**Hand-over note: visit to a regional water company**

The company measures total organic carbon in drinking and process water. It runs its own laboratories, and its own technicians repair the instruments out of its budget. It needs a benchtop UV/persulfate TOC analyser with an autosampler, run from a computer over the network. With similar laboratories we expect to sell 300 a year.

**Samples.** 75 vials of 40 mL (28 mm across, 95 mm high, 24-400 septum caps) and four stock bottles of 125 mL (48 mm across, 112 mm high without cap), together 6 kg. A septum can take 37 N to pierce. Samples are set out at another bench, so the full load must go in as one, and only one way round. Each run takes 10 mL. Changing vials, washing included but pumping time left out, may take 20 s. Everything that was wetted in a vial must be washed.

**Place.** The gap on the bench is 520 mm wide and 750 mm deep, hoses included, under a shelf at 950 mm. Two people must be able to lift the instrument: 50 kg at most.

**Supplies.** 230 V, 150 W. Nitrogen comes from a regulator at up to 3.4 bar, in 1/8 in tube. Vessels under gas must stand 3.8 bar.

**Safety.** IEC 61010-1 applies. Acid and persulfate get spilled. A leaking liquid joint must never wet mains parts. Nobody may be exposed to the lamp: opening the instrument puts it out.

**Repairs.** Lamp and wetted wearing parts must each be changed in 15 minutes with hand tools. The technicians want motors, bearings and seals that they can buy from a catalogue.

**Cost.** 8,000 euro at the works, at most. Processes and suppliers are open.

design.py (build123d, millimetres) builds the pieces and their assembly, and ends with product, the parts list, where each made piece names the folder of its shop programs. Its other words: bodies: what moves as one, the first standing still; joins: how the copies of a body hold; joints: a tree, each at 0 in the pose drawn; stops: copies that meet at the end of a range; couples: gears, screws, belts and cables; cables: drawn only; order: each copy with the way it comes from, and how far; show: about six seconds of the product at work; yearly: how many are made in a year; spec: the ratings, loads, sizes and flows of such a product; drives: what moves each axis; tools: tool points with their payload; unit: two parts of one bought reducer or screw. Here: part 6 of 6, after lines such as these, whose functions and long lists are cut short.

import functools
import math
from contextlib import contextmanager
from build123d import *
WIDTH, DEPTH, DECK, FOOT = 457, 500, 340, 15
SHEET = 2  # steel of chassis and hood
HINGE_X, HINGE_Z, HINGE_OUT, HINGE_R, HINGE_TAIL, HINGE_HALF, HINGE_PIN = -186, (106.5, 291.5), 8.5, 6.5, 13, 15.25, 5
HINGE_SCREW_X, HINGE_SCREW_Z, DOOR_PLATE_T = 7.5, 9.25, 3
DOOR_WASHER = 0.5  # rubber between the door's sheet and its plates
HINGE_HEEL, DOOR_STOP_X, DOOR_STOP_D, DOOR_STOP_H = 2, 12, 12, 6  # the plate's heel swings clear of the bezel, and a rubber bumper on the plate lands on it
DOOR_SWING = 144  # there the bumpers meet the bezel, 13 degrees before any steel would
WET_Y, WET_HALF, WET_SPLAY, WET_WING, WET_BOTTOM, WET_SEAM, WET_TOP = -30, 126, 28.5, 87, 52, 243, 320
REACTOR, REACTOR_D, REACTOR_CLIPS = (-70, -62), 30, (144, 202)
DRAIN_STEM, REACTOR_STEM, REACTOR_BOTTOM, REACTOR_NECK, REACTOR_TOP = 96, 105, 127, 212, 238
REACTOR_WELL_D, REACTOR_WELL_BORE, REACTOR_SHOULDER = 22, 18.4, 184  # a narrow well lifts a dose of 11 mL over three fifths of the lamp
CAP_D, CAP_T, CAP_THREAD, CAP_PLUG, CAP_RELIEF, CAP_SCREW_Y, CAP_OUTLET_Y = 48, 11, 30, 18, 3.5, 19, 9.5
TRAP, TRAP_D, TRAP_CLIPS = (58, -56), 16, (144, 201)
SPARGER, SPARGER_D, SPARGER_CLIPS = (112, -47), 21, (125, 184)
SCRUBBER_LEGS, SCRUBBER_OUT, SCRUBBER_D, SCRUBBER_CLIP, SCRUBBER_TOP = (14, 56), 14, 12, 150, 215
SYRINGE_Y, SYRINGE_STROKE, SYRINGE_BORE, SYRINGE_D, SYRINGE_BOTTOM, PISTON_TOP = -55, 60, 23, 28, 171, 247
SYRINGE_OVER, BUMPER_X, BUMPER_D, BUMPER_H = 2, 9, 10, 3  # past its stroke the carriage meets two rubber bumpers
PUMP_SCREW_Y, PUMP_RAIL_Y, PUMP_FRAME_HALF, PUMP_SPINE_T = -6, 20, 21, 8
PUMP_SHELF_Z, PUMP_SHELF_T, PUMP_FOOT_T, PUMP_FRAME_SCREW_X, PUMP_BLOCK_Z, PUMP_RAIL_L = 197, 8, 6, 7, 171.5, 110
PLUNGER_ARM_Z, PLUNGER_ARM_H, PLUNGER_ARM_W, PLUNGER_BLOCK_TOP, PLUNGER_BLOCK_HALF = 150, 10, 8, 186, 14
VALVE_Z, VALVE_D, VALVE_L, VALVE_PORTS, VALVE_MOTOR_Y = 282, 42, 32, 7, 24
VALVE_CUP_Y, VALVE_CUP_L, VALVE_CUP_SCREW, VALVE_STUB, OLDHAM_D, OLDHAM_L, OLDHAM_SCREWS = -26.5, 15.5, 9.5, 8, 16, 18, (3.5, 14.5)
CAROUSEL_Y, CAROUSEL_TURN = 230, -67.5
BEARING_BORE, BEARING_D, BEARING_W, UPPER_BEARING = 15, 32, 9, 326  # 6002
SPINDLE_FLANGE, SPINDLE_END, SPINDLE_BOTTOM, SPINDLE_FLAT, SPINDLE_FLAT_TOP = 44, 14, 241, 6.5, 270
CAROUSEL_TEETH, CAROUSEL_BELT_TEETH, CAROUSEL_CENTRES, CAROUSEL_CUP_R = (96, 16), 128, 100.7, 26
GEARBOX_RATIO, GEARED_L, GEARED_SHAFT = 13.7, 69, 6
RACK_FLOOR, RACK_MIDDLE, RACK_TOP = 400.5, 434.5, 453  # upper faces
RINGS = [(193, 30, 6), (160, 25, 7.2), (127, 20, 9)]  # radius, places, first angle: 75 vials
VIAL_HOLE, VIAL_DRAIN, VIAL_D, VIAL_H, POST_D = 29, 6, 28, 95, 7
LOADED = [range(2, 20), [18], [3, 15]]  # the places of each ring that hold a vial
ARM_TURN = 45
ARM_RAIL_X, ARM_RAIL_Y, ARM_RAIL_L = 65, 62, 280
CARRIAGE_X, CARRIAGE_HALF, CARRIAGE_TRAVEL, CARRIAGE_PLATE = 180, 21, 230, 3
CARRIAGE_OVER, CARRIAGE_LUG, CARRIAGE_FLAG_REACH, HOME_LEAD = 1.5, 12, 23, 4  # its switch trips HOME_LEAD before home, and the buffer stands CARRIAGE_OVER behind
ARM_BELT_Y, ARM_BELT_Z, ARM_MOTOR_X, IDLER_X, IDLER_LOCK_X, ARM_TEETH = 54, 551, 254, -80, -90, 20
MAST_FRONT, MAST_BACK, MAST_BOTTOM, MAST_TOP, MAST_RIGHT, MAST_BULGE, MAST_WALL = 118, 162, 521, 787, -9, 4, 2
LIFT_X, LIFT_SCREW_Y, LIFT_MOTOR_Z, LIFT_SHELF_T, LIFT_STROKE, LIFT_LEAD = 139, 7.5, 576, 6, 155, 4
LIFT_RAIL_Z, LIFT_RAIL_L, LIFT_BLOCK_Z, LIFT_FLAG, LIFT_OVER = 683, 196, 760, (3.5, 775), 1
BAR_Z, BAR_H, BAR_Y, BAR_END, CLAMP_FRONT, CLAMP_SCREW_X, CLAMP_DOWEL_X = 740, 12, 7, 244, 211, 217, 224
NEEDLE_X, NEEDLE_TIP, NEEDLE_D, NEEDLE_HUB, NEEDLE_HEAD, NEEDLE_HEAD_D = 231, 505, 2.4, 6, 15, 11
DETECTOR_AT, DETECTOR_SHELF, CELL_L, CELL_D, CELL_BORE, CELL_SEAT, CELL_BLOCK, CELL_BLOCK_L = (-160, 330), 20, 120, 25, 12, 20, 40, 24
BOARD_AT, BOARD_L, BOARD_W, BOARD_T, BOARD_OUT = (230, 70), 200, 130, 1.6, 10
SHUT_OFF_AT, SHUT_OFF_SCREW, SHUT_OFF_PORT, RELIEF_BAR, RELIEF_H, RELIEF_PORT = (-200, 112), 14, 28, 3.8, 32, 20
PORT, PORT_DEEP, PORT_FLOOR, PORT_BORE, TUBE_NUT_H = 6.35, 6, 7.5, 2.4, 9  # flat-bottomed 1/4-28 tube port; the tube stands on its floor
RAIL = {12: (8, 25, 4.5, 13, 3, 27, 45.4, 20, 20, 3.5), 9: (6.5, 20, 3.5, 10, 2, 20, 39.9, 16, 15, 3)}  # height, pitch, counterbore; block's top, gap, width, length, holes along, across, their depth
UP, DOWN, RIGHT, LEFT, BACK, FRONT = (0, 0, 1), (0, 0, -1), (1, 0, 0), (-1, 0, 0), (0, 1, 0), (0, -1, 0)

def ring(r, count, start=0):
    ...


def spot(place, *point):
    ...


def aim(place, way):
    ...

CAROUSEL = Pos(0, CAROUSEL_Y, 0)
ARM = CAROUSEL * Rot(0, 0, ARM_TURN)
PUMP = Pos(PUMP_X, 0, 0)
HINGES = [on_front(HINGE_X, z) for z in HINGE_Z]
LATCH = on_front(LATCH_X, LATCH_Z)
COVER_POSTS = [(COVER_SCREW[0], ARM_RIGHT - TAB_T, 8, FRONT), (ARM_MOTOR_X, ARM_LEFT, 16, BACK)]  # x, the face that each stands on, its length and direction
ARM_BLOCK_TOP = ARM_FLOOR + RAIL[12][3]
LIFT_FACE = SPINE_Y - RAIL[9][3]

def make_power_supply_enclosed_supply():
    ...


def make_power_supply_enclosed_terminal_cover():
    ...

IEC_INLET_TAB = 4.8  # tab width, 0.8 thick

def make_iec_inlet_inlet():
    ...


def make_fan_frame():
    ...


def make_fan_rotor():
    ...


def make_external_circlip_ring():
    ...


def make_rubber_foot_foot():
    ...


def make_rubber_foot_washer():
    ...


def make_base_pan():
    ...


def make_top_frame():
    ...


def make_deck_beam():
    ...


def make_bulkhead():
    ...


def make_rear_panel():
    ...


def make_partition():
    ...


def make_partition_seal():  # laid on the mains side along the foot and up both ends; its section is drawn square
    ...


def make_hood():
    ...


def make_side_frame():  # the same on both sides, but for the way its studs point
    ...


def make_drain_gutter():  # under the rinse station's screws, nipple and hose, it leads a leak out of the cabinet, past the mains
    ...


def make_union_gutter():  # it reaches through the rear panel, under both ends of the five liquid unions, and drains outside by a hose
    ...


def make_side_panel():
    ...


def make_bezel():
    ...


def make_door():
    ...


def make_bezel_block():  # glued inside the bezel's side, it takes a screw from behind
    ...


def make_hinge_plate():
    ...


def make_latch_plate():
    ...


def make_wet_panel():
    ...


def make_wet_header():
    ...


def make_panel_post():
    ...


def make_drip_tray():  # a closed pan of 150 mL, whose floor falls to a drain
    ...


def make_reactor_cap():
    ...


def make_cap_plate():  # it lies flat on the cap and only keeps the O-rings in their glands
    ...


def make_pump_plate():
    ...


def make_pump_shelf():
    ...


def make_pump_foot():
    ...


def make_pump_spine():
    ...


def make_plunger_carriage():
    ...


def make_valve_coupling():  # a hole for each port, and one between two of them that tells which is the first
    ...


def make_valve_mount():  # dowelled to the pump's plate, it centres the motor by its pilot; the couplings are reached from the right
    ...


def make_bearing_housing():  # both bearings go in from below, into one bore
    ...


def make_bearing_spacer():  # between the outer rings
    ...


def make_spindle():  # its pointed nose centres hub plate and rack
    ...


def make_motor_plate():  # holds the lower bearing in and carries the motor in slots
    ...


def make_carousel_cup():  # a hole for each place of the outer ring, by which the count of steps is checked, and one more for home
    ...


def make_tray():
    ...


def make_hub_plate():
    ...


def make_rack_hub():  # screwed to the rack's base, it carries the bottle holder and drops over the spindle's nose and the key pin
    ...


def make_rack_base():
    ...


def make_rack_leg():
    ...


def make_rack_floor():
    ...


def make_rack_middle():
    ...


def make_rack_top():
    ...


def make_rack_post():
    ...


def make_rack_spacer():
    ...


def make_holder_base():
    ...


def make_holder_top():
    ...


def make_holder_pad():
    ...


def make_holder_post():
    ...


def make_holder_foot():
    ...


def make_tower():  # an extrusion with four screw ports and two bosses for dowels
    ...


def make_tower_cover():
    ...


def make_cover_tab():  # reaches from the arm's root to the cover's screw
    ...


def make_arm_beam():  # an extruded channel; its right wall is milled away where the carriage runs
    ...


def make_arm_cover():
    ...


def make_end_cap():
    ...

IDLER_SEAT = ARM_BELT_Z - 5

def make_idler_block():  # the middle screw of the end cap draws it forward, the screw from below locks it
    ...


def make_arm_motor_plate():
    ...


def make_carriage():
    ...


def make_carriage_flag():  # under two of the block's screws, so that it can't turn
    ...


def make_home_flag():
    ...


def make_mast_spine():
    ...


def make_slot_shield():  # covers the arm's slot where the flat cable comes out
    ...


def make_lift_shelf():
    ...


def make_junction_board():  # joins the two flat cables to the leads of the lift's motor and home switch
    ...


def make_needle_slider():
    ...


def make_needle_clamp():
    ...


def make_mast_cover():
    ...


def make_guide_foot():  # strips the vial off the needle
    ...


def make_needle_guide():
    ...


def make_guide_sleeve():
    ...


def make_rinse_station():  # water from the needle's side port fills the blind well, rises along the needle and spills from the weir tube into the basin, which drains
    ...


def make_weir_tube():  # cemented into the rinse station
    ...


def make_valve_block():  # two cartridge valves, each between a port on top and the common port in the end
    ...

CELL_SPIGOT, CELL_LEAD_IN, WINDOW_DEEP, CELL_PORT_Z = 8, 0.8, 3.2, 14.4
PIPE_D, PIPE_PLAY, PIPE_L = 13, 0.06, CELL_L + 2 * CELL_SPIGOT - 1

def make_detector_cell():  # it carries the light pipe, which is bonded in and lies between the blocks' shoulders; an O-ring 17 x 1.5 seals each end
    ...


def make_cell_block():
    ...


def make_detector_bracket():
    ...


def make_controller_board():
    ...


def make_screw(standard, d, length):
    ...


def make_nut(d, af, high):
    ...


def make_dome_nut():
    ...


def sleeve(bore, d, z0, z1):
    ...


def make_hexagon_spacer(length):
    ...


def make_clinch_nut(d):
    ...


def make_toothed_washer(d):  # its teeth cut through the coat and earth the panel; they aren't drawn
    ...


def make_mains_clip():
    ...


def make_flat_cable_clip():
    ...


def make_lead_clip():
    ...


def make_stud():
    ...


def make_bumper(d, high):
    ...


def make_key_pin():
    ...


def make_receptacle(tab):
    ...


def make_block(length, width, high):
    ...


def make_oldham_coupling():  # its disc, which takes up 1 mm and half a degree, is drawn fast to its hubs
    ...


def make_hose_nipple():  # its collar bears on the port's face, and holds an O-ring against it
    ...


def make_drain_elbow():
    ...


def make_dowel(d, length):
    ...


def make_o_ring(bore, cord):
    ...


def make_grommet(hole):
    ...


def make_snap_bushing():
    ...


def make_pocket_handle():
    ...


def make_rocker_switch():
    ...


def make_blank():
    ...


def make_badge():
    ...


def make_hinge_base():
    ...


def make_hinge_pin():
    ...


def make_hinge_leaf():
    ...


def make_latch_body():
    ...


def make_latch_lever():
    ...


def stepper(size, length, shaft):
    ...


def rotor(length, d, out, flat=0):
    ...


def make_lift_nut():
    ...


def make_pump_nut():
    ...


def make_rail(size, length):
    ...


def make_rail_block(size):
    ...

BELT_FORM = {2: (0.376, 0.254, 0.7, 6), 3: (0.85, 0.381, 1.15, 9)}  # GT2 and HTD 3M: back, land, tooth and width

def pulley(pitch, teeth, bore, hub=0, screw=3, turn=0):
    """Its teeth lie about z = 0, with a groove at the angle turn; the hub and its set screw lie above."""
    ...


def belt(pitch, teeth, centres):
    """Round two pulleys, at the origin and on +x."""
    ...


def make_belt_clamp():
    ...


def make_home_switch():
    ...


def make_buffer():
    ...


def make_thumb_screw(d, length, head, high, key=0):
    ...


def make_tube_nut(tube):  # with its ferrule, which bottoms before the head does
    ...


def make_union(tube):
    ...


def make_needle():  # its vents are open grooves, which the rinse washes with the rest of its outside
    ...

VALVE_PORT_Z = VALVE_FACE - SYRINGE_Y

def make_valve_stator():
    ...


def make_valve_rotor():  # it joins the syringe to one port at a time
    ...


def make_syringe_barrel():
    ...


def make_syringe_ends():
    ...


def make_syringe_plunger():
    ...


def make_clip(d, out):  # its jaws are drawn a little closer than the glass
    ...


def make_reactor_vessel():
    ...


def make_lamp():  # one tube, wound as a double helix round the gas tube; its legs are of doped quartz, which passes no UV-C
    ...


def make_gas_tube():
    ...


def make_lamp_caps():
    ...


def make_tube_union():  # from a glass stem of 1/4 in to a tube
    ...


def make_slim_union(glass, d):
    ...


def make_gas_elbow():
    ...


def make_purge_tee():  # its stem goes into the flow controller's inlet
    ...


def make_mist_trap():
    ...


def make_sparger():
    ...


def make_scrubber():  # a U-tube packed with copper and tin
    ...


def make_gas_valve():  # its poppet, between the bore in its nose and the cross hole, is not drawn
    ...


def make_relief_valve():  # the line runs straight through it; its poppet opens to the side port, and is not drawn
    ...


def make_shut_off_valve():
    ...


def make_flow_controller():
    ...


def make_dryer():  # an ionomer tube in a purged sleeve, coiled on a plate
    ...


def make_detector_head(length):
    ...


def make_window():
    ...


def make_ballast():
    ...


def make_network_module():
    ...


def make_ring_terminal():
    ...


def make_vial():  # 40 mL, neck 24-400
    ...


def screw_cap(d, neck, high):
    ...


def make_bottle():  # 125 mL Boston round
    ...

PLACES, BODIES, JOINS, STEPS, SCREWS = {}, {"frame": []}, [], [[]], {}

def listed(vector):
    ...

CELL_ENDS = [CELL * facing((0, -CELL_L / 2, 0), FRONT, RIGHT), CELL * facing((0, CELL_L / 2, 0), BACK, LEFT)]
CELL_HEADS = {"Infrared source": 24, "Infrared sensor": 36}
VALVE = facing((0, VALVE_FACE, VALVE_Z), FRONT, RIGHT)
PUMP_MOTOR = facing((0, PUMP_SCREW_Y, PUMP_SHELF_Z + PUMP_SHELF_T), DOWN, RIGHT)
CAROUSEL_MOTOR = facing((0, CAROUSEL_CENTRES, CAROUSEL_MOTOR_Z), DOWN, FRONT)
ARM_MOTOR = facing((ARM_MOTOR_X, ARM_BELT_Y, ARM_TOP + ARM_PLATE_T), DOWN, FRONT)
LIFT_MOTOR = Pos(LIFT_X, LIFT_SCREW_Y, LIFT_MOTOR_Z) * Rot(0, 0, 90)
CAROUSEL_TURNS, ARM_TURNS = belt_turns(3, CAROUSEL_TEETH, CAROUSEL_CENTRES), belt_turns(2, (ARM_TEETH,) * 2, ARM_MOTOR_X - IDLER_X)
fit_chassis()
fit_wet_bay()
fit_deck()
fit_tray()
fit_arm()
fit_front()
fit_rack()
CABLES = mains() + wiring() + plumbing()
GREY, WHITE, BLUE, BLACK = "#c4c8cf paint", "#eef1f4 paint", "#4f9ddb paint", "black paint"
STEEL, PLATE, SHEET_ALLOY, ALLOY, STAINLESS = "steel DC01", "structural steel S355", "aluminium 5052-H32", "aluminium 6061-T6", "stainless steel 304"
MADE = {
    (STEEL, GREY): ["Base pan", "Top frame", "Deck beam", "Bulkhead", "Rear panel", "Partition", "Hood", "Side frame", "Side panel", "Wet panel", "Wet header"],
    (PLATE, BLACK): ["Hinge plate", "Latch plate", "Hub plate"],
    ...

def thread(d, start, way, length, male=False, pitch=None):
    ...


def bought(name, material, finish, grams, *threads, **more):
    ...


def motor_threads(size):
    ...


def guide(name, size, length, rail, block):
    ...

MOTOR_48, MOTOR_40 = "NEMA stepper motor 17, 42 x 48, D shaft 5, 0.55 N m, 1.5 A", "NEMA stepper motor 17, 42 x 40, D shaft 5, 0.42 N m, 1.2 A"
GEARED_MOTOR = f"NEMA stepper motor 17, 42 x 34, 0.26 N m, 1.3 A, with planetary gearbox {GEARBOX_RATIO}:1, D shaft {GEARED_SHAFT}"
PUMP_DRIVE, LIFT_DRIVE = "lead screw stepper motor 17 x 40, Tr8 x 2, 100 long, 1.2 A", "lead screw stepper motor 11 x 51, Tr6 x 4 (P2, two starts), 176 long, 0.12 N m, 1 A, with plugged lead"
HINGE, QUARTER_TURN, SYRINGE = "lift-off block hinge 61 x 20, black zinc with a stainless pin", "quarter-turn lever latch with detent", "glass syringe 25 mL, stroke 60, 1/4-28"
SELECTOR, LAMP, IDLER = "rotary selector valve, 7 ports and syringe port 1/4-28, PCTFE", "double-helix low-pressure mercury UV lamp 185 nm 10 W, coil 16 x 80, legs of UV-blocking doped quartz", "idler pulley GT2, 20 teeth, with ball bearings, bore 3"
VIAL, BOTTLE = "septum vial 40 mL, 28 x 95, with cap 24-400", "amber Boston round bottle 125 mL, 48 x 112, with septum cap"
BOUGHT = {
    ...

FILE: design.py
    "Tube union": bought("compression union, 1/4 in glass to 1/8 in tube", "PP", "#33302c plastic", 5),
    **{name: bought(f"bulkhead union for {tube} in tube, M10 x 1", "PEEK", "#b09a80 plastic", 4, thread(10, (0, 0, 0), DOWN, 16, True)) for name, tube in (("Bulkhead union", "1/8"), ("Fine bulkhead union", "1/16"))},
    "Pocket handle": bought("snap-in pocket handle 100 x 33", "ABS", "black plastic", 14), "Blank": bought("snap-in blanking plug for a keystone cut-out", "PA6", "black plastic", 1.5),
    "Badge": bought("domed self-adhesive badge 103 x 27", "PET", "#1030c8 plastic", 3),
    "Hinge base": bought(HINGE, "zinc", BLACK, 41, *[thread(4, (HINGE_SCREW_X, -2 * HINGE_HALF - 0.5 + s * HINGE_SCREW_Z, 0), UP, 7) for s in (-1, 1)]),
    "Hinge pin": bought(HINGE, STAINLESS, "stainless steel", 4),
    "Hinge leaf": bought(HINGE, "zinc", BLACK, 36, *[thread(4, (HINGE_SCREW_X, s * HINGE_SCREW_Z, HINGE_OUT + HINGE_R), DOWN, 7) for s in (-1, 1)]),
    "Latch body": bought(QUARTER_TURN, "PA6-GF30", "black plastic", 5), "Latch lever": bought(QUARTER_TURN, "PA6-GF30", "#4a4a4e plastic", 11),
    "Stepper 17x48": bought(MOTOR_48, "steel", BLACK, 380, *motor_threads(17)), "Rotor 17x48": bought(MOTOR_48, "steel", "ground steel", 10),
    "Geared stepper": bought(GEARED_MOTOR, "steel", BLACK, 450, *motor_threads(17)), "Geared shaft": bought(GEARED_MOTOR, "steel", "ground steel", 20),
    "Stepper 17x40": bought(MOTOR_40, "steel", BLACK, 271, *motor_threads(17)), "Rotor 17x40": bought(MOTOR_40, "steel", "ground steel", 9),
    "Pump motor": bought(PUMP_DRIVE, "steel", BLACK, 235, *motor_threads(17)), "Pump lead screw": bought(PUMP_DRIVE, STAINLESS, "stainless steel", 75, thread(8, (0, 0, 3), UP, 97, True, 2)),
    "Pump nut": bought(PUMP_DRIVE, "brass", "brass", 14, thread(8, (0, 0, -10), UP, 13.5, False, 2)),
    "Lift motor": bought(LIFT_DRIVE, "steel", BLACK, 165, *motor_threads(11)), "Lift lead screw": bought(LIFT_DRIVE, STAINLESS, "stainless steel", 60, thread(6, (0, 0, 3), UP, 173, True, 2)),
    "Lift nut": bought(LIFT_DRIVE, "acetal (POM)", "white plastic", 1.5, thread(6, (0, 0, -3), UP, 13, False, 2)),
    **guide("Arm", 12, ARM_RAIL_L, 182, 54), **guide("Pump", 12, PUMP_RAIL_L, 72, 54), **guide("Lift", 9, LIFT_RAIL_L, 74, 26),
    "Carousel pulley": bought("toothed pulley HTD 3M x 9, 96 teeth, bore 14, one set screw", "aluminium", "aluminium", 205, thread(4, (7, 0, 8.9), RIGHT, 8)),
    "Carousel pinion": bought(f"toothed pulley HTD 3M x 9, 16 teeth, bore {GEARED_SHAFT}, one set screw", "aluminium", "aluminium", 8, thread(3, (GEARED_SHAFT / 2, 0, 8.9), RIGHT, 5.5)),
    "Carousel belt": bought(f"timing belt round-tooth 3 mm, 9 wide, endless, {3 * CAROUSEL_BELT_TEETH} long", "rubber", "black rubber", 9, flexible=True),
    "Arm pulley": bought("toothed pulley GT2 x 6, 20 teeth, bore 5, one set screw", "aluminium", "aluminium", 6, thread(3, (2.5, 0, 7.4), RIGHT, 5.5)),
    "Idler pulley": bought(IDLER, "aluminium", "aluminium", 4), "Idler sleeve": bought(IDLER, "bearing steel", "ground steel", 1.5),
    "Arm belt": bought("timing belt round-tooth 2 mm, 6 wide, endless, 708 long", "rubber", "black rubber", 5, flexible=True),
    "Belt clamp": bought("toothed belt clamp plate GT2, 13 long", "aluminium", BLACK, 1.3, thread(3, (0, sum(BELT_FORM[2][:3]), 0), BACK, 3)),
    "Home switch": bought("slotted optical switch 5 V, gap 3, with plugged lead", "PC", "black plastic", 1),
    "Buffer": bought("rubber buffer 8 x 9 with M3 stud", "rubber", "black rubber", 1, thread(3, (0, 0, 0), DOWN, 3, True)),
    **{f"Spacer {n}": bought(f"hexagon spacer M3 x {n}, one male and one female end", "brass", "nickel", round(0.2 * n, 1), thread(3, (0, 0, 0), DOWN, 6, True), thread(3, (0, 0, n), DOWN, 6)) for _, _, n, _ in COVER_POSTS},
    "Oldham coupling": bought("Oldham coupling 16 x 18, bores 5 and 5, set screws, 1 N m", "aluminium", "aluminium", 7, *[thread(3, (2.5, 0, z), RIGHT, 5.5) for z in OLDHAM_SCREWS]),
    "Selector valve": bought(SELECTOR, "PEEK", "#26242c plastic", 90, *[thread(PORT, (x * VALVE_D / 2, y * VALVE_D / 2, VALVE_PORT_Z), (-x, -y, 0), PORT_DEEP) for x, y in ring(1, 8)]),
    "Valve rotor": bought(SELECTOR, "stainless steel 316", "stainless steel", 12),
    "Syringe barrel": bought(SYRINGE, "glass", "clear", 24), "Syringe plunger": bought(SYRINGE, "stainless steel 316", "stainless steel", 28, thread(3, (0, 0, PLUNGER_ARM_Z + PLUNGER_ARM_H), UP, 7)),
    "Syringe ends": bought(SYRINGE, "stainless steel 316", "stainless steel", 40, thread(PORT, (0, 0, VALVE_Z - VALVE_D / 2), UP, PORT_DEEP - 0.6, True)),
    "Plunger screw": bought("knurled thumb screw M3 x 16", STAINLESS, "stainless steel", 4, thread(3, (0, 0, 0), DOWN, 16, True)),
    "Needle screw": bought("knurled thumb screw M4 x 12, black knob on a socket head", STAINLESS, "black plastic", 3, thread(4, (0, 0, 0), DOWN, 12, True)),
    "Header screw": bought("knurled thumb screw M4 x 8, black knob", STAINLESS, "black plastic", 2.5, thread(4, (0, 0, 0), DOWN, 8, True)),
    "Needle": bought("side-port septum needle 2.4 x 235, bore 1, with two vent grooves and 1/4-28 hub", "stainless steel 316", "stainless steel", 16, thread(PORT, (0, 0, BAR_Z + BAR_H + NEEDLE_HEAD), DOWN, PORT_DEEP)),
    **{f"{name} clip": bought(f"spring clip for a {d} mm tube", "stainless spring steel 301", "stainless steel", round(d / 6 - 0.5, 1), flexible=True) for name, d in (("Well", REACTOR_WELL_D), ("Reactor", REACTOR_D), ("Trap", TRAP_D), ("Sparger", SPARGER_D), ("Scrubber", SCRUBBER_D))},
    "Reactor vessel": bought("glass reactor vessel 30 x 133 with a well 22 x 57, neck M30 x 2", "glass", "clear", 55, thread(CAP_THREAD, (0, 0, REACTOR_TOP - 4), DOWN, 18, False, 2)),  # plain for the O-ring above its thread
    "UV lamp": bought(LAMP, "glass", "#3fe0b0 plastic", 12), "Lamp electrodes": bought(LAMP, "PTFE", "black plastic", 2),
    "Gas tube": bought("glass gas tube 3.2 with frit", "glass", "clear", 2), "Mist trap": bought("glass mist trap 16 x 186", "glass", "clear", 28),
    "Sparger": bought("glass sparger 21 x 171 with dip tube and side arm", "glass", "clear", 42), "Scrubber": bought("glass U-tube halogen scrubber, packed with copper and tin", "glass", "#b06a3a clear", 40),
    "Vial": bought(VIAL, "glass", "clear", 23, prop=True), "Vial cap": bought(VIAL, "PP", "white plastic", 3, prop=True),
    "Bottle": bought(BOTTLE, "glass", "#4a1504 plastic", 95, prop=True), "Bottle cap": bought(BOTTLE, "PP", "black plastic", 3, prop=True),
}
PIECES = {**{name: {"folder": name.lower().replace(" ", "_"), "material": material, "finish": finish} for (material, finish), names in MADE.items() for name in names}, **BOUGHT}
PIECES["Flat screw M4x12"]["finish"] = WHITE  # flush in the mast's spine, and touched up in its colour
PIECES["Reactor cap"]["threads"] = [thread(CAP_THREAD, (0, 0, -CAP_RELIEF), DOWN, CAP_PLUG - CAP_RELIEF, True, 2)]


def joint(name, kind, on, place, way, moves=None, **more):
    return {"name": name, "type": kind, "on": on, "moves": moves or name, "at": listed(place.position), "axis": listed(aim(place, way)), **more}


def move(seconds, **joints):
    return {"move": joints, "seconds": seconds}


TO_VIAL = ARM_TURN - CAROUSEL_TURN - RINGS[2][2] - LOADED[2][0] * 360 / RINGS[2][1]  # brings a vial of the inner ring under the needle

product = {
    "name": "TOC analyser with carousel autosampler",
    "yearly": 300,
    "pieces": PIECES,
    "bodies": BODIES,
    "joins": JOINS,  # the screws in metal of carousel, pump, arm and mast are also set with medium threadlocker
    "joints": [
        joint("carousel", "hinge", "frame", CAROUSEL * Pos(0, 0, UPPER_BEARING), UP),
        joint("carousel rotor", "hinge", "frame", CAROUSEL * CAROUSEL_MOTOR, DOWN),
        joint("carriage", "slide", "frame", ARM * Pos(CARRIAGE_X, ARM_RAIL_Y, ARM_BLOCK_TOP), LEFT, range=[-CARRIAGE_OVER, CARRIAGE_TRAVEL]),
        joint("carriage rotor", "hinge", "frame", ARM * ARM_MOTOR, DOWN),
        joint("idler", "hinge", "frame", ARM * Pos(IDLER_X, ARM_BELT_Y, ARM_BELT_Z), UP),
        joint("lift", "slide", "carriage", ARM * Pos(LIFT_X, LIFT_FACE, LIFT_BLOCK_Z), DOWN, range=[-LIFT_OVER, LIFT_STROKE]),
        joint("lift screw", "hinge", "carriage", ARM * LIFT_MOTOR, UP),
        joint("syringe", "slide", "frame", PUMP * Pos(0, PUMP_RAIL_Y - RAIL[12][3], PUMP_BLOCK_Z), DOWN, "plunger", range=[0, SYRINGE_STROKE + SYRINGE_OVER]),
        joint("pump screw", "hinge", "frame", PUMP * PUMP_MOTOR, DOWN),
        joint("valve", "hinge", "frame", PUMP * VALVE, UP),  # 0 is the sparger's port, 45 the needle's, -90 the reactor's
        joint("door", "hinge", "frame", HINGES[0] * Pos(0, 0, HINGE_OUT), FRONT, range=[0, DOOR_SWING], after={"latch": 90}, lifts_off=True, holds_by="hand"),
        joint("latch", "hinge", "door", LATCH, UP, range=[0, 90], holds_by=["Latch body-1", "Latch lever-1"]),
    ],
    "stops": [
        {"joint": "carriage", "at": -CARRIAGE_OVER, "between": ["Arm block-1", "Buffer-2"]}, {"joint": "carriage", "at": CARRIAGE_TRAVEL, "between": ["Arm block-1", "Buffer-1"]},
        {"joint": "lift", "at": -LIFT_OVER, "between": ["Needle slider-1", "Mast spine-1"]}, {"joint": "lift", "at": LIFT_STROKE, "between": ["Lift nut-1", "Lift shelf-1"]},
        {"joint": "syringe", "at": 0, "between": ["Syringe plunger-1", "Syringe ends-1"]}, {"joint": "syringe", "at": SYRINGE_STROKE + SYRINGE_OVER, "between": ["Plunger carriage-1", "Bumper-1"]},
        {"joint": "door", "at": 0, "between": ["Latch plate-1", "Bezel-1"]}, {"joint": "door", "at": DOOR_SWING, "between": ["Door bumper-1", "Bezel-1"]},
    ],
    "couples": [
        {"follows": "carousel rotor", "drive": "carousel", "ratio": CAROUSEL_TEETH[0] / CAROUSEL_TEETH[1], "between": ["Carousel pinion-1", "Carousel pulley-1"], "belt": "Carousel belt-1"},
        {"follows": "carriage rotor", "drive": "carriage", "between": ["Belt clamp-1", "Arm pulley-1"], "belt": "Arm belt-1"},
        {"follows": "idler", "drive": "carriage rotor", "between": ["Idler pulley-1", "Arm pulley-1"], "belt": "Arm belt-1"},
        {"follows": "lift screw", "drive": "lift", "ratio": 360 / LIFT_LEAD, "between": ["Lift lead screw-1", "Lift nut-1"], "unit": True},
        {"follows": "pump screw", "drive": "syringe", "ratio": 360 / 2, "between": ["Pump lead screw-1", "Pump nut-1"], "unit": True},
    ],
    "drives": [  # running torque is 0.7 of holding torque, at the low speeds of piercing and dosing; the top speeds are for moves without load
        {"joint": "carousel", "by": ["Geared stepper-1", "Geared shaft-1"], "rated": 4.5, "peak": 6.5, "speed": 60},  # 0.07 N m at 0.5 A x 13.7 x 6, efficiency 0.8; the full rack has ten times the rotor's inertia
        {"joint": "carriage", "by": ["Stepper 17x40-1", "Rotor 17x40-1"], "rated": 26, "peak": 45, "speed": 150},  # the belt's working pull
        {"joint": "lift", "by": ["Lift motor-1", "Lift lead screw-1"], "rated": 58, "peak": 84, "speed": 60},  # 0.084 N m, lead 4, efficiency 0.45
        {"joint": "syringe", "by": ["Pump motor-1", "Pump lead screw-1"], "rated": 200, "peak": 330, "speed": 15},  # 0.29 N m, lead 2, efficiency 0.25
        {"joint": "valve", "by": ["Stepper 17x48-1", "Rotor 17x48-1"], "rated": 0.38, "peak": 0.55, "speed": 360},
    ],
    "tools": [
        {"on": "Needle-1", "at": listed(spot(ARM, NEEDLE_X, 0, NEEDLE_TIP)), "payload_kg": 0.05},
        {"on": "Rack floor-1", "at": [0, CAROUSEL_Y, RACK_FLOOR], "payload_kg": 6},
    ],
    "cables": CABLES,
    "order": STEPS[0],
    "show": [
        move(1, carousel=TO_VIAL, carriage=NEEDLE_X - RINGS[2][0], valve=45),
        move(0.7, lift=14), move(1.4, lift=95), move(1.7, syringe=24), move(1.6, lift=0, valve=-90),
        move(1.7, carousel=0, carriage=0, syringe=0), move(2.6, lift=LIFT_STROKE, valve=0), move(2.6, lift=0),
    ],
    "spec": {
        "size": [WIDTH, None, MAST_TOP],
        "grams": 40000,
        "volts": 230, "watts": 150,
        "loads": [{"on": "Needle-1", "newtons": 37, "way": list(UP), "at": listed(spot(ARM, NEEDLE_X, 0, NEEDLE_TIP))}, {"on": "Rack floor-1", "newtons": 60, "way": list(DOWN)},
                  {"in": "Reactor vessel-1", "bar": RELIEF_BAR}, {"in": "Detector cell-1", "bar": RELIEF_BAR}],
        "flows": [{"of": "nitrogen", "bar": RELIEF_BAR, **{key: listed(spot(end, 0, CELL_BLOCK / 2, CELL_PORT_Z)) for key, end in zip(("in", "out"), CELL_ENDS)}, "bore": 2}],  # through the detector; the rest runs in tubes
    },
}


def copies(piece, shape):
    return [place * shape for place in PLACES[piece]]


if __name__ == "__main__":
    assembly = Compound(children=[
        *copies("Base pan", make_base_pan()),  # Base pan
        *copies("Clinch nut M4", make_clinch_nut(4)),  # Clinch nut M4
        *copies("Clinch nut M5", make_clinch_nut(5)),  # Clinch nut M5
        *copies("Clinch nut M3", make_clinch_nut(3)),  # Clinch nut M3
        *copies("Mains clip", make_mains_clip()),  # Mains clip
        *copies("Earth terminal", make_ring_terminal()),  # Earth terminal
        *copies("Nut M4", make_nut(4, 7, 3.2)),  # Nut M4
        *copies("Foot", make_rubber_foot_foot()),  # Foot
        *copies("Foot washer", make_rubber_foot_washer()),  # Foot washer
        *copies("Power supply", make_power_supply_enclosed_supply()),  # Power supply
        *copies("Terminal cover", make_power_supply_enclosed_terminal_cover()),  # Terminal cover
        *copies("Washer M3", sleeve(3.2, 7, 0, 0.5)),  # Washer M3
        *copies("Lamp ballast", make_ballast()),  # Lamp ballast
        *copies("Detector cell", make_detector_cell()),  # Detector cell
        *copies("Light pipe", sleeve(CELL_BORE, PIPE_D - PIPE_PLAY, -PIPE_L / 2, PIPE_L / 2)),  # Light pipe
        *copies("O-ring 17x1.5", make_o_ring(17, 1.5)),  # O-ring 17x1.5
        *copies("Cell block", make_cell_block()),  # Cell block
        *copies("Sapphire window", make_window()),  # Sapphire window
        *copies("Infrared source", make_detector_head(CELL_HEADS["Infrared source"])),  # Infrared source
        *copies("Tube nut", make_tube_nut(3.2)),  # Tube nut
        *copies("Infrared sensor", make_detector_head(CELL_HEADS["Infrared sensor"])),  # Infrared sensor
        *copies("Detector bracket", make_detector_bracket()),  # Detector bracket
        *copies("Partition", make_partition()),  # Partition
        *copies("Partition seal", make_partition_seal()),  # Partition seal
        *copies("Board standoff", sleeve(3, 4.2, 0, BOARD_OUT + SHEET)),  # Board standoff
        *copies("Grommet 25", make_grommet(25)),  # Grommet 25
        *copies("Valve block", make_valve_block()),  # Valve block
        *copies("O-ring 4x1.5", make_o_ring(4, 1.5)),  # O-ring 4x1.5
        *copies("O-ring 10x1.5", make_o_ring(10, 1.5)),  # O-ring 10x1.5
        *copies("Gas valve", make_gas_valve()),  # Gas valve
        *copies("Relief valve", make_relief_valve()),  # Relief valve
        *copies("Flow controller", make_flow_controller()),  # Flow controller

        *copies("Purge tee", make_purge_tee()),  # Purge tee
        *copies("Permeation dryer", make_dryer()),  # Permeation dryer
        *copies("Controller board", make_controller_board()),  # Controller board
        *copies("Rear panel", make_rear_panel()),  # Rear panel
        *copies("Mains inlet", make_iec_inlet_inlet()),  # Mains inlet
        *copies("Fan", make_fan_frame()),  # Fan
        *copies("Fan rotor", make_fan_rotor()),  # Fan rotor
        *copies("Network module", make_network_module()),  # Network module
        *copies("Receptacle 4.8", make_receptacle(IEC_INLET_TAB)),  # Receptacle 4.8
        *copies("Nitrogen valve", make_shut_off_valve()),  # Nitrogen valve
        *copies("Drain gutter", make_drain_gutter()),  # Drain gutter
        *copies("Union gutter", make_union_gutter()),  # Union gutter
        *copies("Bulkhead union", make_union(3.2)),  # Bulkhead union
        *copies("Fine bulkhead union", make_union(1.6)),  # Fine bulkhead union
        *copies("Union nut", make_nut(10, 16, 5)),  # Union nut
        *copies("Bulkhead", make_bulkhead()),  # Bulkhead
        *copies("Grommet 16", make_grommet(16)),  # Grommet 16
        *copies("Toothed washer M4", make_toothed_washer(4)),  # Toothed washer M4
        *copies("Toothed washer M3", make_toothed_washer(3)),  # Toothed washer M3
        *copies("Wet panel", make_wet_panel()),  # Wet panel
        *copies("Well clip", make_clip(REACTOR_WELL_D, WET_Y - REACTOR[1])),  # Well clip
        *copies("Reactor clip", make_clip(REACTOR_D, WET_Y - REACTOR[1])),  # Reactor clip
        *copies("Trap clip", make_clip(TRAP_D, WET_Y - TRAP[1])),  # Trap clip
        *copies("Sparger clip", make_clip(SPARGER_D, WET_Y - SPARGER[1])),  # Sparger clip
        *copies("Scrubber clip", make_clip(SCRUBBER_D, SCRUBBER_OUT)),  # Scrubber clip
        *copies("Panel post", make_panel_post()),  # Panel post
        *copies("Drip tray", make_drip_tray()),  # Drip tray
        *copies("Drain elbow", make_drain_elbow()),  # Drain elbow
        *copies("Wet header", make_wet_header()),  # Wet header
        *copies("Header screw", make_thumb_screw(4, 8, 12, 10)),  # Header screw
        *copies("Pump spine", make_pump_spine()),  # Pump spine
        *copies("Pump rail", make_rail(12, PUMP_RAIL_L)),  # Pump rail
        *copies("Pump block", make_rail_block(12)),  # Pump block
        *copies("Plunger carriage", make_plunger_carriage()),  # Plunger carriage
        *copies("Pump nut", make_pump_nut()),  # Pump nut
        *copies("Home flag", make_home_flag()),  # Home flag
        *copies("Pump shelf", make_pump_shelf()),  # Pump shelf
        *copies("Pump motor", stepper(17, 40, 8)),  # Pump motor
        *copies("Pump lead screw", rotor(40, 8, 100)),  # Pump lead screw
        *copies("Pump foot", make_pump_foot()),  # Pump foot
        *copies("Bumper", make_bumper(BUMPER_D, BUMPER_H)),  # Bumper
        *copies("Pump plate", make_pump_plate()),  # Pump plate
        *copies("Home switch", make_home_switch()),  # Home switch
        *copies("Valve mount", make_valve_mount()),  # Valve mount
        *copies("Oldham coupling", make_oldham_coupling()),  # Oldham coupling
        *copies("Selector valve", make_valve_stator()),  # Selector valve
        *copies("Valve rotor", make_valve_rotor()),  # Valve rotor
        *copies("Syringe barrel", make_syringe_barrel()),  # Syringe barrel
        *copies("Syringe ends", make_syringe_ends()),  # Syringe ends
        *copies("Syringe plunger", make_syringe_plunger()),  # Syringe plunger
        *copies("Valve coupling", make_valve_coupling()),  # Valve coupling
        *copies("Stepper 17x48", stepper(17, 48, 5)),  # Stepper 17x48
        *copies("Rotor 17x48", rotor(48, 4.98, 24, 20)),  # Rotor 17x48
        *copies("Fine tube nut", make_tube_nut(1.6)),  # Fine tube nut
        *copies("Plunger screw", make_thumb_screw(3, 16, 10, 7)),  # Plunger screw
        *copies("Reactor cap", make_reactor_cap()),  # Reactor cap
        *copies("O-ring 6x1.5", make_o_ring(6, 1.5)),  # O-ring 6x1.5
        *copies("O-ring 3x1.5", make_o_ring(3, 1.5)),  # O-ring 3x1.5
        *copies("Cap plate", make_cap_plate()),  # Cap plate
        *copies("UV lamp", make_lamp()),  # UV lamp
        *copies("Lamp electrodes", make_lamp_caps()),  # Lamp electrodes
        *copies("Gas tube", make_gas_tube()),  # Gas tube
        *copies("Gas tube union", make_gas_elbow()),  # Gas tube union
        *copies("O-ring 26x2", make_o_ring(26, 2)),  # O-ring 26x2
        *copies("Reactor vessel", make_reactor_vessel()),  # Reactor vessel
        *copies("Tube union", make_tube_union()),  # Tube union
        *copies("Mist trap", make_mist_trap()),  # Mist trap
        *copies("Trap union", make_slim_union(6, 10)),  # Trap union
        *copies("Sparger", make_sparger()),  # Sparger
        *copies("Scrubber", make_scrubber()),  # Scrubber
        *copies("Top frame", make_top_frame()),  # Top frame
        *copies("Deck beam", make_deck_beam()),  # Deck beam
        *copies("Bearing housing", make_bearing_housing()),  # Bearing housing
        *copies("Bearing outer", sleeve(20.9, BEARING_D, 0, BEARING_W)),  # Bearing outer
        *copies("Bearing inner", sleeve(BEARING_BORE, 20.4, 0, BEARING_W)),  # Bearing inner
        *copies("Spindle", make_spindle()),  # Spindle
        *copies("Bearing spacer", make_bearing_spacer()),  # Bearing spacer
        *copies("Circlip", make_external_circlip_ring()),  # Circlip
        *copies("Motor plate", make_motor_plate()),  # Motor plate
        *copies("Carousel cup", make_carousel_cup()),  # Carousel cup
        *copies("Carousel pulley", pulley(3, CAROUSEL_TEETH[0], SPINDLE_END, 30, 4, CAROUSEL_TURNS[0] - 90)),  # Carousel pulley
        *copies("Geared stepper", stepper(17, GEARED_L, GEARED_SHAFT)),  # Geared stepper
        *copies("Geared shaft", rotor(GEARED_L, GEARED_SHAFT - 0.02, 24, 20)),  # Geared shaft
        *copies("Carousel pinion", pulley(3, CAROUSEL_TEETH[1], GEARED_SHAFT, 17, 3, CAROUSEL_TURNS[1] + 180)),  # Carousel pinion
        *copies("Carousel belt", belt(3, CAROUSEL_TEETH, CAROUSEL_CENTRES)),  # Carousel belt
        *copies("Hood", make_hood()),  # Hood
        *copies("Stud M3x10", make_stud()),  # Stud M3x10
        *copies("Nut M3", make_nut(3, 5.5, 2.4)),  # Nut M3
        *copies("Tower", make_tower()),  # Tower
        *copies("Rinse station", make_rinse_station()),  # Rinse station
        *copies("Weir tube", make_weir_tube()),  # Weir tube
        *copies("O-ring 29x1.5", make_o_ring(29, 1.5)),  # O-ring 29x1.5
        *copies("Hose nipple", make_hose_nipple()),  # Hose nipple
        *copies("O-ring 6.5x1", make_o_ring(6.5, 1)),  # O-ring 6.5x1
        *copies("Dowel 3x10", make_dowel(3, 10)),  # Dowel 3x10
        *copies("Tray", make_tray()),  # Tray
        *copies("Hub plate", make_hub_plate()),  # Hub plate
        *copies("Key pin", make_key_pin()),  # Key pin
        *copies("Rack floor", make_rack_floor()),  # Rack floor
        *copies("Rack post", make_rack_post()),  # Rack post
        *copies("Rack middle", make_rack_middle()),  # Rack middle
        *copies("Rack spacer", make_rack_spacer()),  # Rack spacer
        *copies("Rack top", make_rack_top()),  # Rack top
        *copies("Rack leg", make_rack_leg()),  # Rack leg
        *copies("Rack base", make_rack_base()),  # Rack base
        *copies("Rack hub", make_rack_hub()),  # Rack hub
        *copies("Dome nut M3", make_dome_nut()),  # Dome nut M3
        *copies("Holder base", make_holder_base()),  # Holder base
        *copies("Holder foot", make_holder_foot()),  # Holder foot
        *copies("Holder pad", make_holder_pad()),  # Holder pad
        *copies("Holder post", make_holder_post()),  # Holder post
        *copies("Holder top", make_holder_top()),  # Holder top
        *copies("Bottle", make_bottle()),  # Bottle
        *copies("Bottle cap", screw_cap(25, 20, 13)),  # Bottle cap
        *copies("Vial", make_vial()),  # Vial
        *copies("Vial cap", screw_cap(VIAL_D, 24, 15)),  # Vial cap
        *copies("Arm beam", make_arm_beam()),  # Arm beam
        *copies("Flat cable clip", make_flat_cable_clip()),  # Flat cable clip
        *copies("Arm rail", make_rail(12, ARM_RAIL_L)),  # Arm rail
        *copies("Arm block", make_rail_block(12)),  # Arm block
        *copies("Buffer", make_buffer()),  # Buffer
        *copies("Carriage", make_carriage()),  # Carriage
        *copies("Carriage flag", make_carriage_flag()),  # Carriage flag
        *copies("Idler block", make_idler_block()),  # Idler block
        *copies("Idler sleeve", sleeve(3.05, 6, IDLER_SEAT - ARM_BELT_Z, 4.5)),  # Idler sleeve
        *copies("Idler pulley", pulley(2, ARM_TEETH, 6.1, turn=ARM_TURNS[0])),  # Idler pulley
        *copies("Cover tab", make_cover_tab()),  # Cover tab
        *copies("Spacer 8", make_hexagon_spacer(8)),  # Spacer 8
        *copies("Spacer 16", make_hexagon_spacer(16)),  # Spacer 16
        *copies("Arm motor plate", make_arm_motor_plate()),  # Arm motor plate
        *copies("Stepper 17x40", stepper(17, 40, 5)),  # Stepper 17x40
        *copies("Rotor 17x40", rotor(40, 4.98, 24, 20)),  # Rotor 17x40
        *copies("Arm pulley", pulley(2, ARM_TEETH, 5, 16, 3, -90 - ARM_TURNS[1])),  # Arm pulley
        *copies("Arm belt", belt(2, (ARM_TEETH,) * 2, ARM_MOTOR_X - IDLER_X)),  # Arm belt
        *copies("Belt clamp", make_belt_clamp()),  # Belt clamp
        *copies("End cap", make_end_cap()),  # End cap
        *copies("Arm cover", make_arm_cover()),  # Arm cover
        *copies("Tower cover", make_tower_cover()),  # Tower cover
        *copies("Slot shield", make_slot_shield()),  # Slot shield
        *copies("Mast spine", make_mast_spine()),  # Mast spine
        *copies("Snap bushing", make_snap_bushing()),  # Snap bushing
        *copies("Lead clip", make_lead_clip()),  # Lead clip
        *copies("Lift rail", make_rail(9, LIFT_RAIL_L)),  # Lift rail
        *copies("Lift block", make_rail_block(9)),  # Lift block
        *copies("Needle slider", make_needle_slider()),  # Needle slider
        *copies("Lift nut", make_lift_nut()),  # Lift nut
        *copies("Lift shelf", make_lift_shelf()),  # Lift shelf
        *copies("Junction board", make_junction_board()),  # Junction board
        *copies("Lift motor", stepper(11, 51, 6)),  # Lift motor
        *copies("Lift lead screw", rotor(51, 6, 176)),  # Lift lead screw
        *copies("Mast cover", make_mast_cover()),  # Mast cover
        *copies("Guide foot", make_guide_foot()),  # Guide foot
        *copies("Needle guide", make_needle_guide()),  # Needle guide
        *copies("Guide sleeve", make_guide_sleeve()),  # Guide sleeve
        *copies("Needle clamp", make_needle_clamp()),  # Needle clamp
        *copies("Needle", make_needle()),  # Needle
        *copies("Needle screw", make_thumb_screw(4, 12, 12, 12, 3)),  # Needle screw
        *copies("Bezel", make_bezel()),  # Bezel
        *copies("Bezel block", make_bezel_block()),  # Bezel block
        *copies("Insert M4", sleeve(4, 5, -8, 0)),  # Insert M4
        *copies("Hinge base", make_hinge_base()),  # Hinge base
        *copies("Hinge pin", make_hinge_pin()),  # Hinge pin
        *copies("Rocker switch", make_rocker_switch()),  # Rocker switch
        *copies("Blank", make_blank()),  # Blank
        *copies("Receptacle 6.3", make_receptacle(6.3)),  # Receptacle 6.3
        *copies("Door switch", make_block(23, 6, 3.3)),  # Door switch
        *copies("Door magnet", make_block(23, 6, 3.3)),  # Door magnet
        *copies("Badge", make_badge()),  # Badge
        *copies("Hinge leaf", make_hinge_leaf()),  # Hinge leaf
        *copies("Door", make_door()),  # Door
        *copies("Door washer", sleeve(4.3, 10, -DOOR_WASHER, 0)),  # Door washer
        *copies("Hinge plate", make_hinge_plate()),  # Hinge plate
        *copies("Door bumper", make_bumper(DOOR_STOP_D, DOOR_STOP_H)),  # Door bumper
        *copies("Dowel 2x4", make_dowel(2, 4)),  # Dowel 2x4
        *copies("Latch plate", make_latch_plate()),  # Latch plate
        *copies("Washer M4", sleeve(4.3, 9, 0, 0.8)),  # Washer M4
        *copies("Latch body", make_latch_body()),  # Latch body
        *copies("Latch lever", make_latch_lever()),  # Latch lever
        *copies("Side frame", make_side_frame()),  # Side frame
        *copies("Side panel", make_side_panel()),  # Side panel
        *copies("Pocket handle", make_pocket_handle()),  # Pocket handle
        *copies("Button screw M4x12", make_screw("ISO7380", 4, 12)),  # Button screw M4x12
        *copies("Button screw M5x10", make_screw("ISO7380", 5, 10)),  # Button screw M5x10
        *copies("Button screw M3x4", make_screw("ISO7380", 3, 4)),  # Button screw M3x4
        *copies("Button screw M3x6", make_screw("ISO7380", 3, 6)),  # Button screw M3x6
        *copies("Cap screw M3x10", make_screw("ISO4762", 3, 10)),  # Cap screw M3x10
        *copies("Button screw M4x8", make_screw("ISO7380", 4, 8)),  # Button screw M4x8
        *copies("Cap screw M3x30", make_screw("ISO4762", 3, 30)),  # Cap screw M3x30
        *copies("Flat screw M3x8", make_screw("ISO10642", 3, 8)),  # Flat screw M3x8
        *copies("Button screw M4x10", make_screw("ISO7380", 4, 10)),  # Button screw M4x10
        *copies("Button screw M3x5", make_screw("ISO7380", 3, 5)),  # Button screw M3x5
        *copies("Cap screw M3x8", make_screw("ISO4762", 3, 8)),  # Cap screw M3x8
        *copies("Cap screw M3x25", make_screw("ISO4762", 3, 25)),  # Cap screw M3x25
        *copies("Button screw M3x8", make_screw("ISO7380", 3, 8)),  # Button screw M3x8
        *copies("Cap screw M3x14", make_screw("ISO4762", 3, 14)),  # Cap screw M3x14
        *copies("Cap screw M3x35", make_screw("ISO4762", 3, 35)),  # Cap screw M3x35
        *copies("Cap screw M3x60", make_screw("ISO4762", 3, 60)),  # Cap screw M3x60
        *copies("Cap screw M3x16", make_screw("ISO4762", 3, 16)),  # Cap screw M3x16
        *copies("Set screw M3x5", make_screw("ISO4026", 3, 5)),  # Set screw M3x5
        *copies("Button screw M3x10", make_screw("ISO7380", 3, 10)),  # Button screw M3x10
        *copies("Cap screw M3x12", make_screw("ISO4762", 3, 12)),  # Cap screw M3x12
        *copies("Set screw M4x8", make_screw("ISO4026", 4, 8)),  # Set screw M4x8
        *copies("Set screw M3x6", make_screw("ISO4026", 3, 6)),  # Set screw M3x6
        *copies("Flat screw M3x10", make_screw("ISO10642", 3, 10)),  # Flat screw M3x10
        *copies("Flat screw M3x12", make_screw("ISO10642", 3, 12)),  # Flat screw M3x12
        *copies("Flat screw M4x10", make_screw("ISO10642", 4, 10)),  # Flat screw M4x10
        *copies("Cap screw M5x16", make_screw("ISO4762", 5, 16)),  # Cap screw M5x16
        *copies("Flat screw M3x6", make_screw("ISO10642", 3, 6)),  # Flat screw M3x6
        *copies("Flat screw M3x25", make_screw("ISO10642", 3, 25)),  # Flat screw M3x25
        *copies("Button screw M3x16", make_screw("ISO7380", 3, 16)),  # Button screw M3x16
        *copies("Cap screw M2.5x8", make_screw("ISO4762", 2.5, 8)),  # Cap screw M2.5x8
        *copies("Button screw M2.5x6", make_screw("ISO7380", 2.5, 6)),  # Button screw M2.5x6
        *copies("Flat screw M4x12", make_screw("ISO10642", 4, 12)),  # Flat screw M4x12
        *copies("Button screw M4x18", make_screw("ISO7380", 4, 18)),  # Button screw M4x18
        *copies("Set screw M3x3", make_screw("ISO4026", 3, 3)),  # Set screw M3x3
    ])
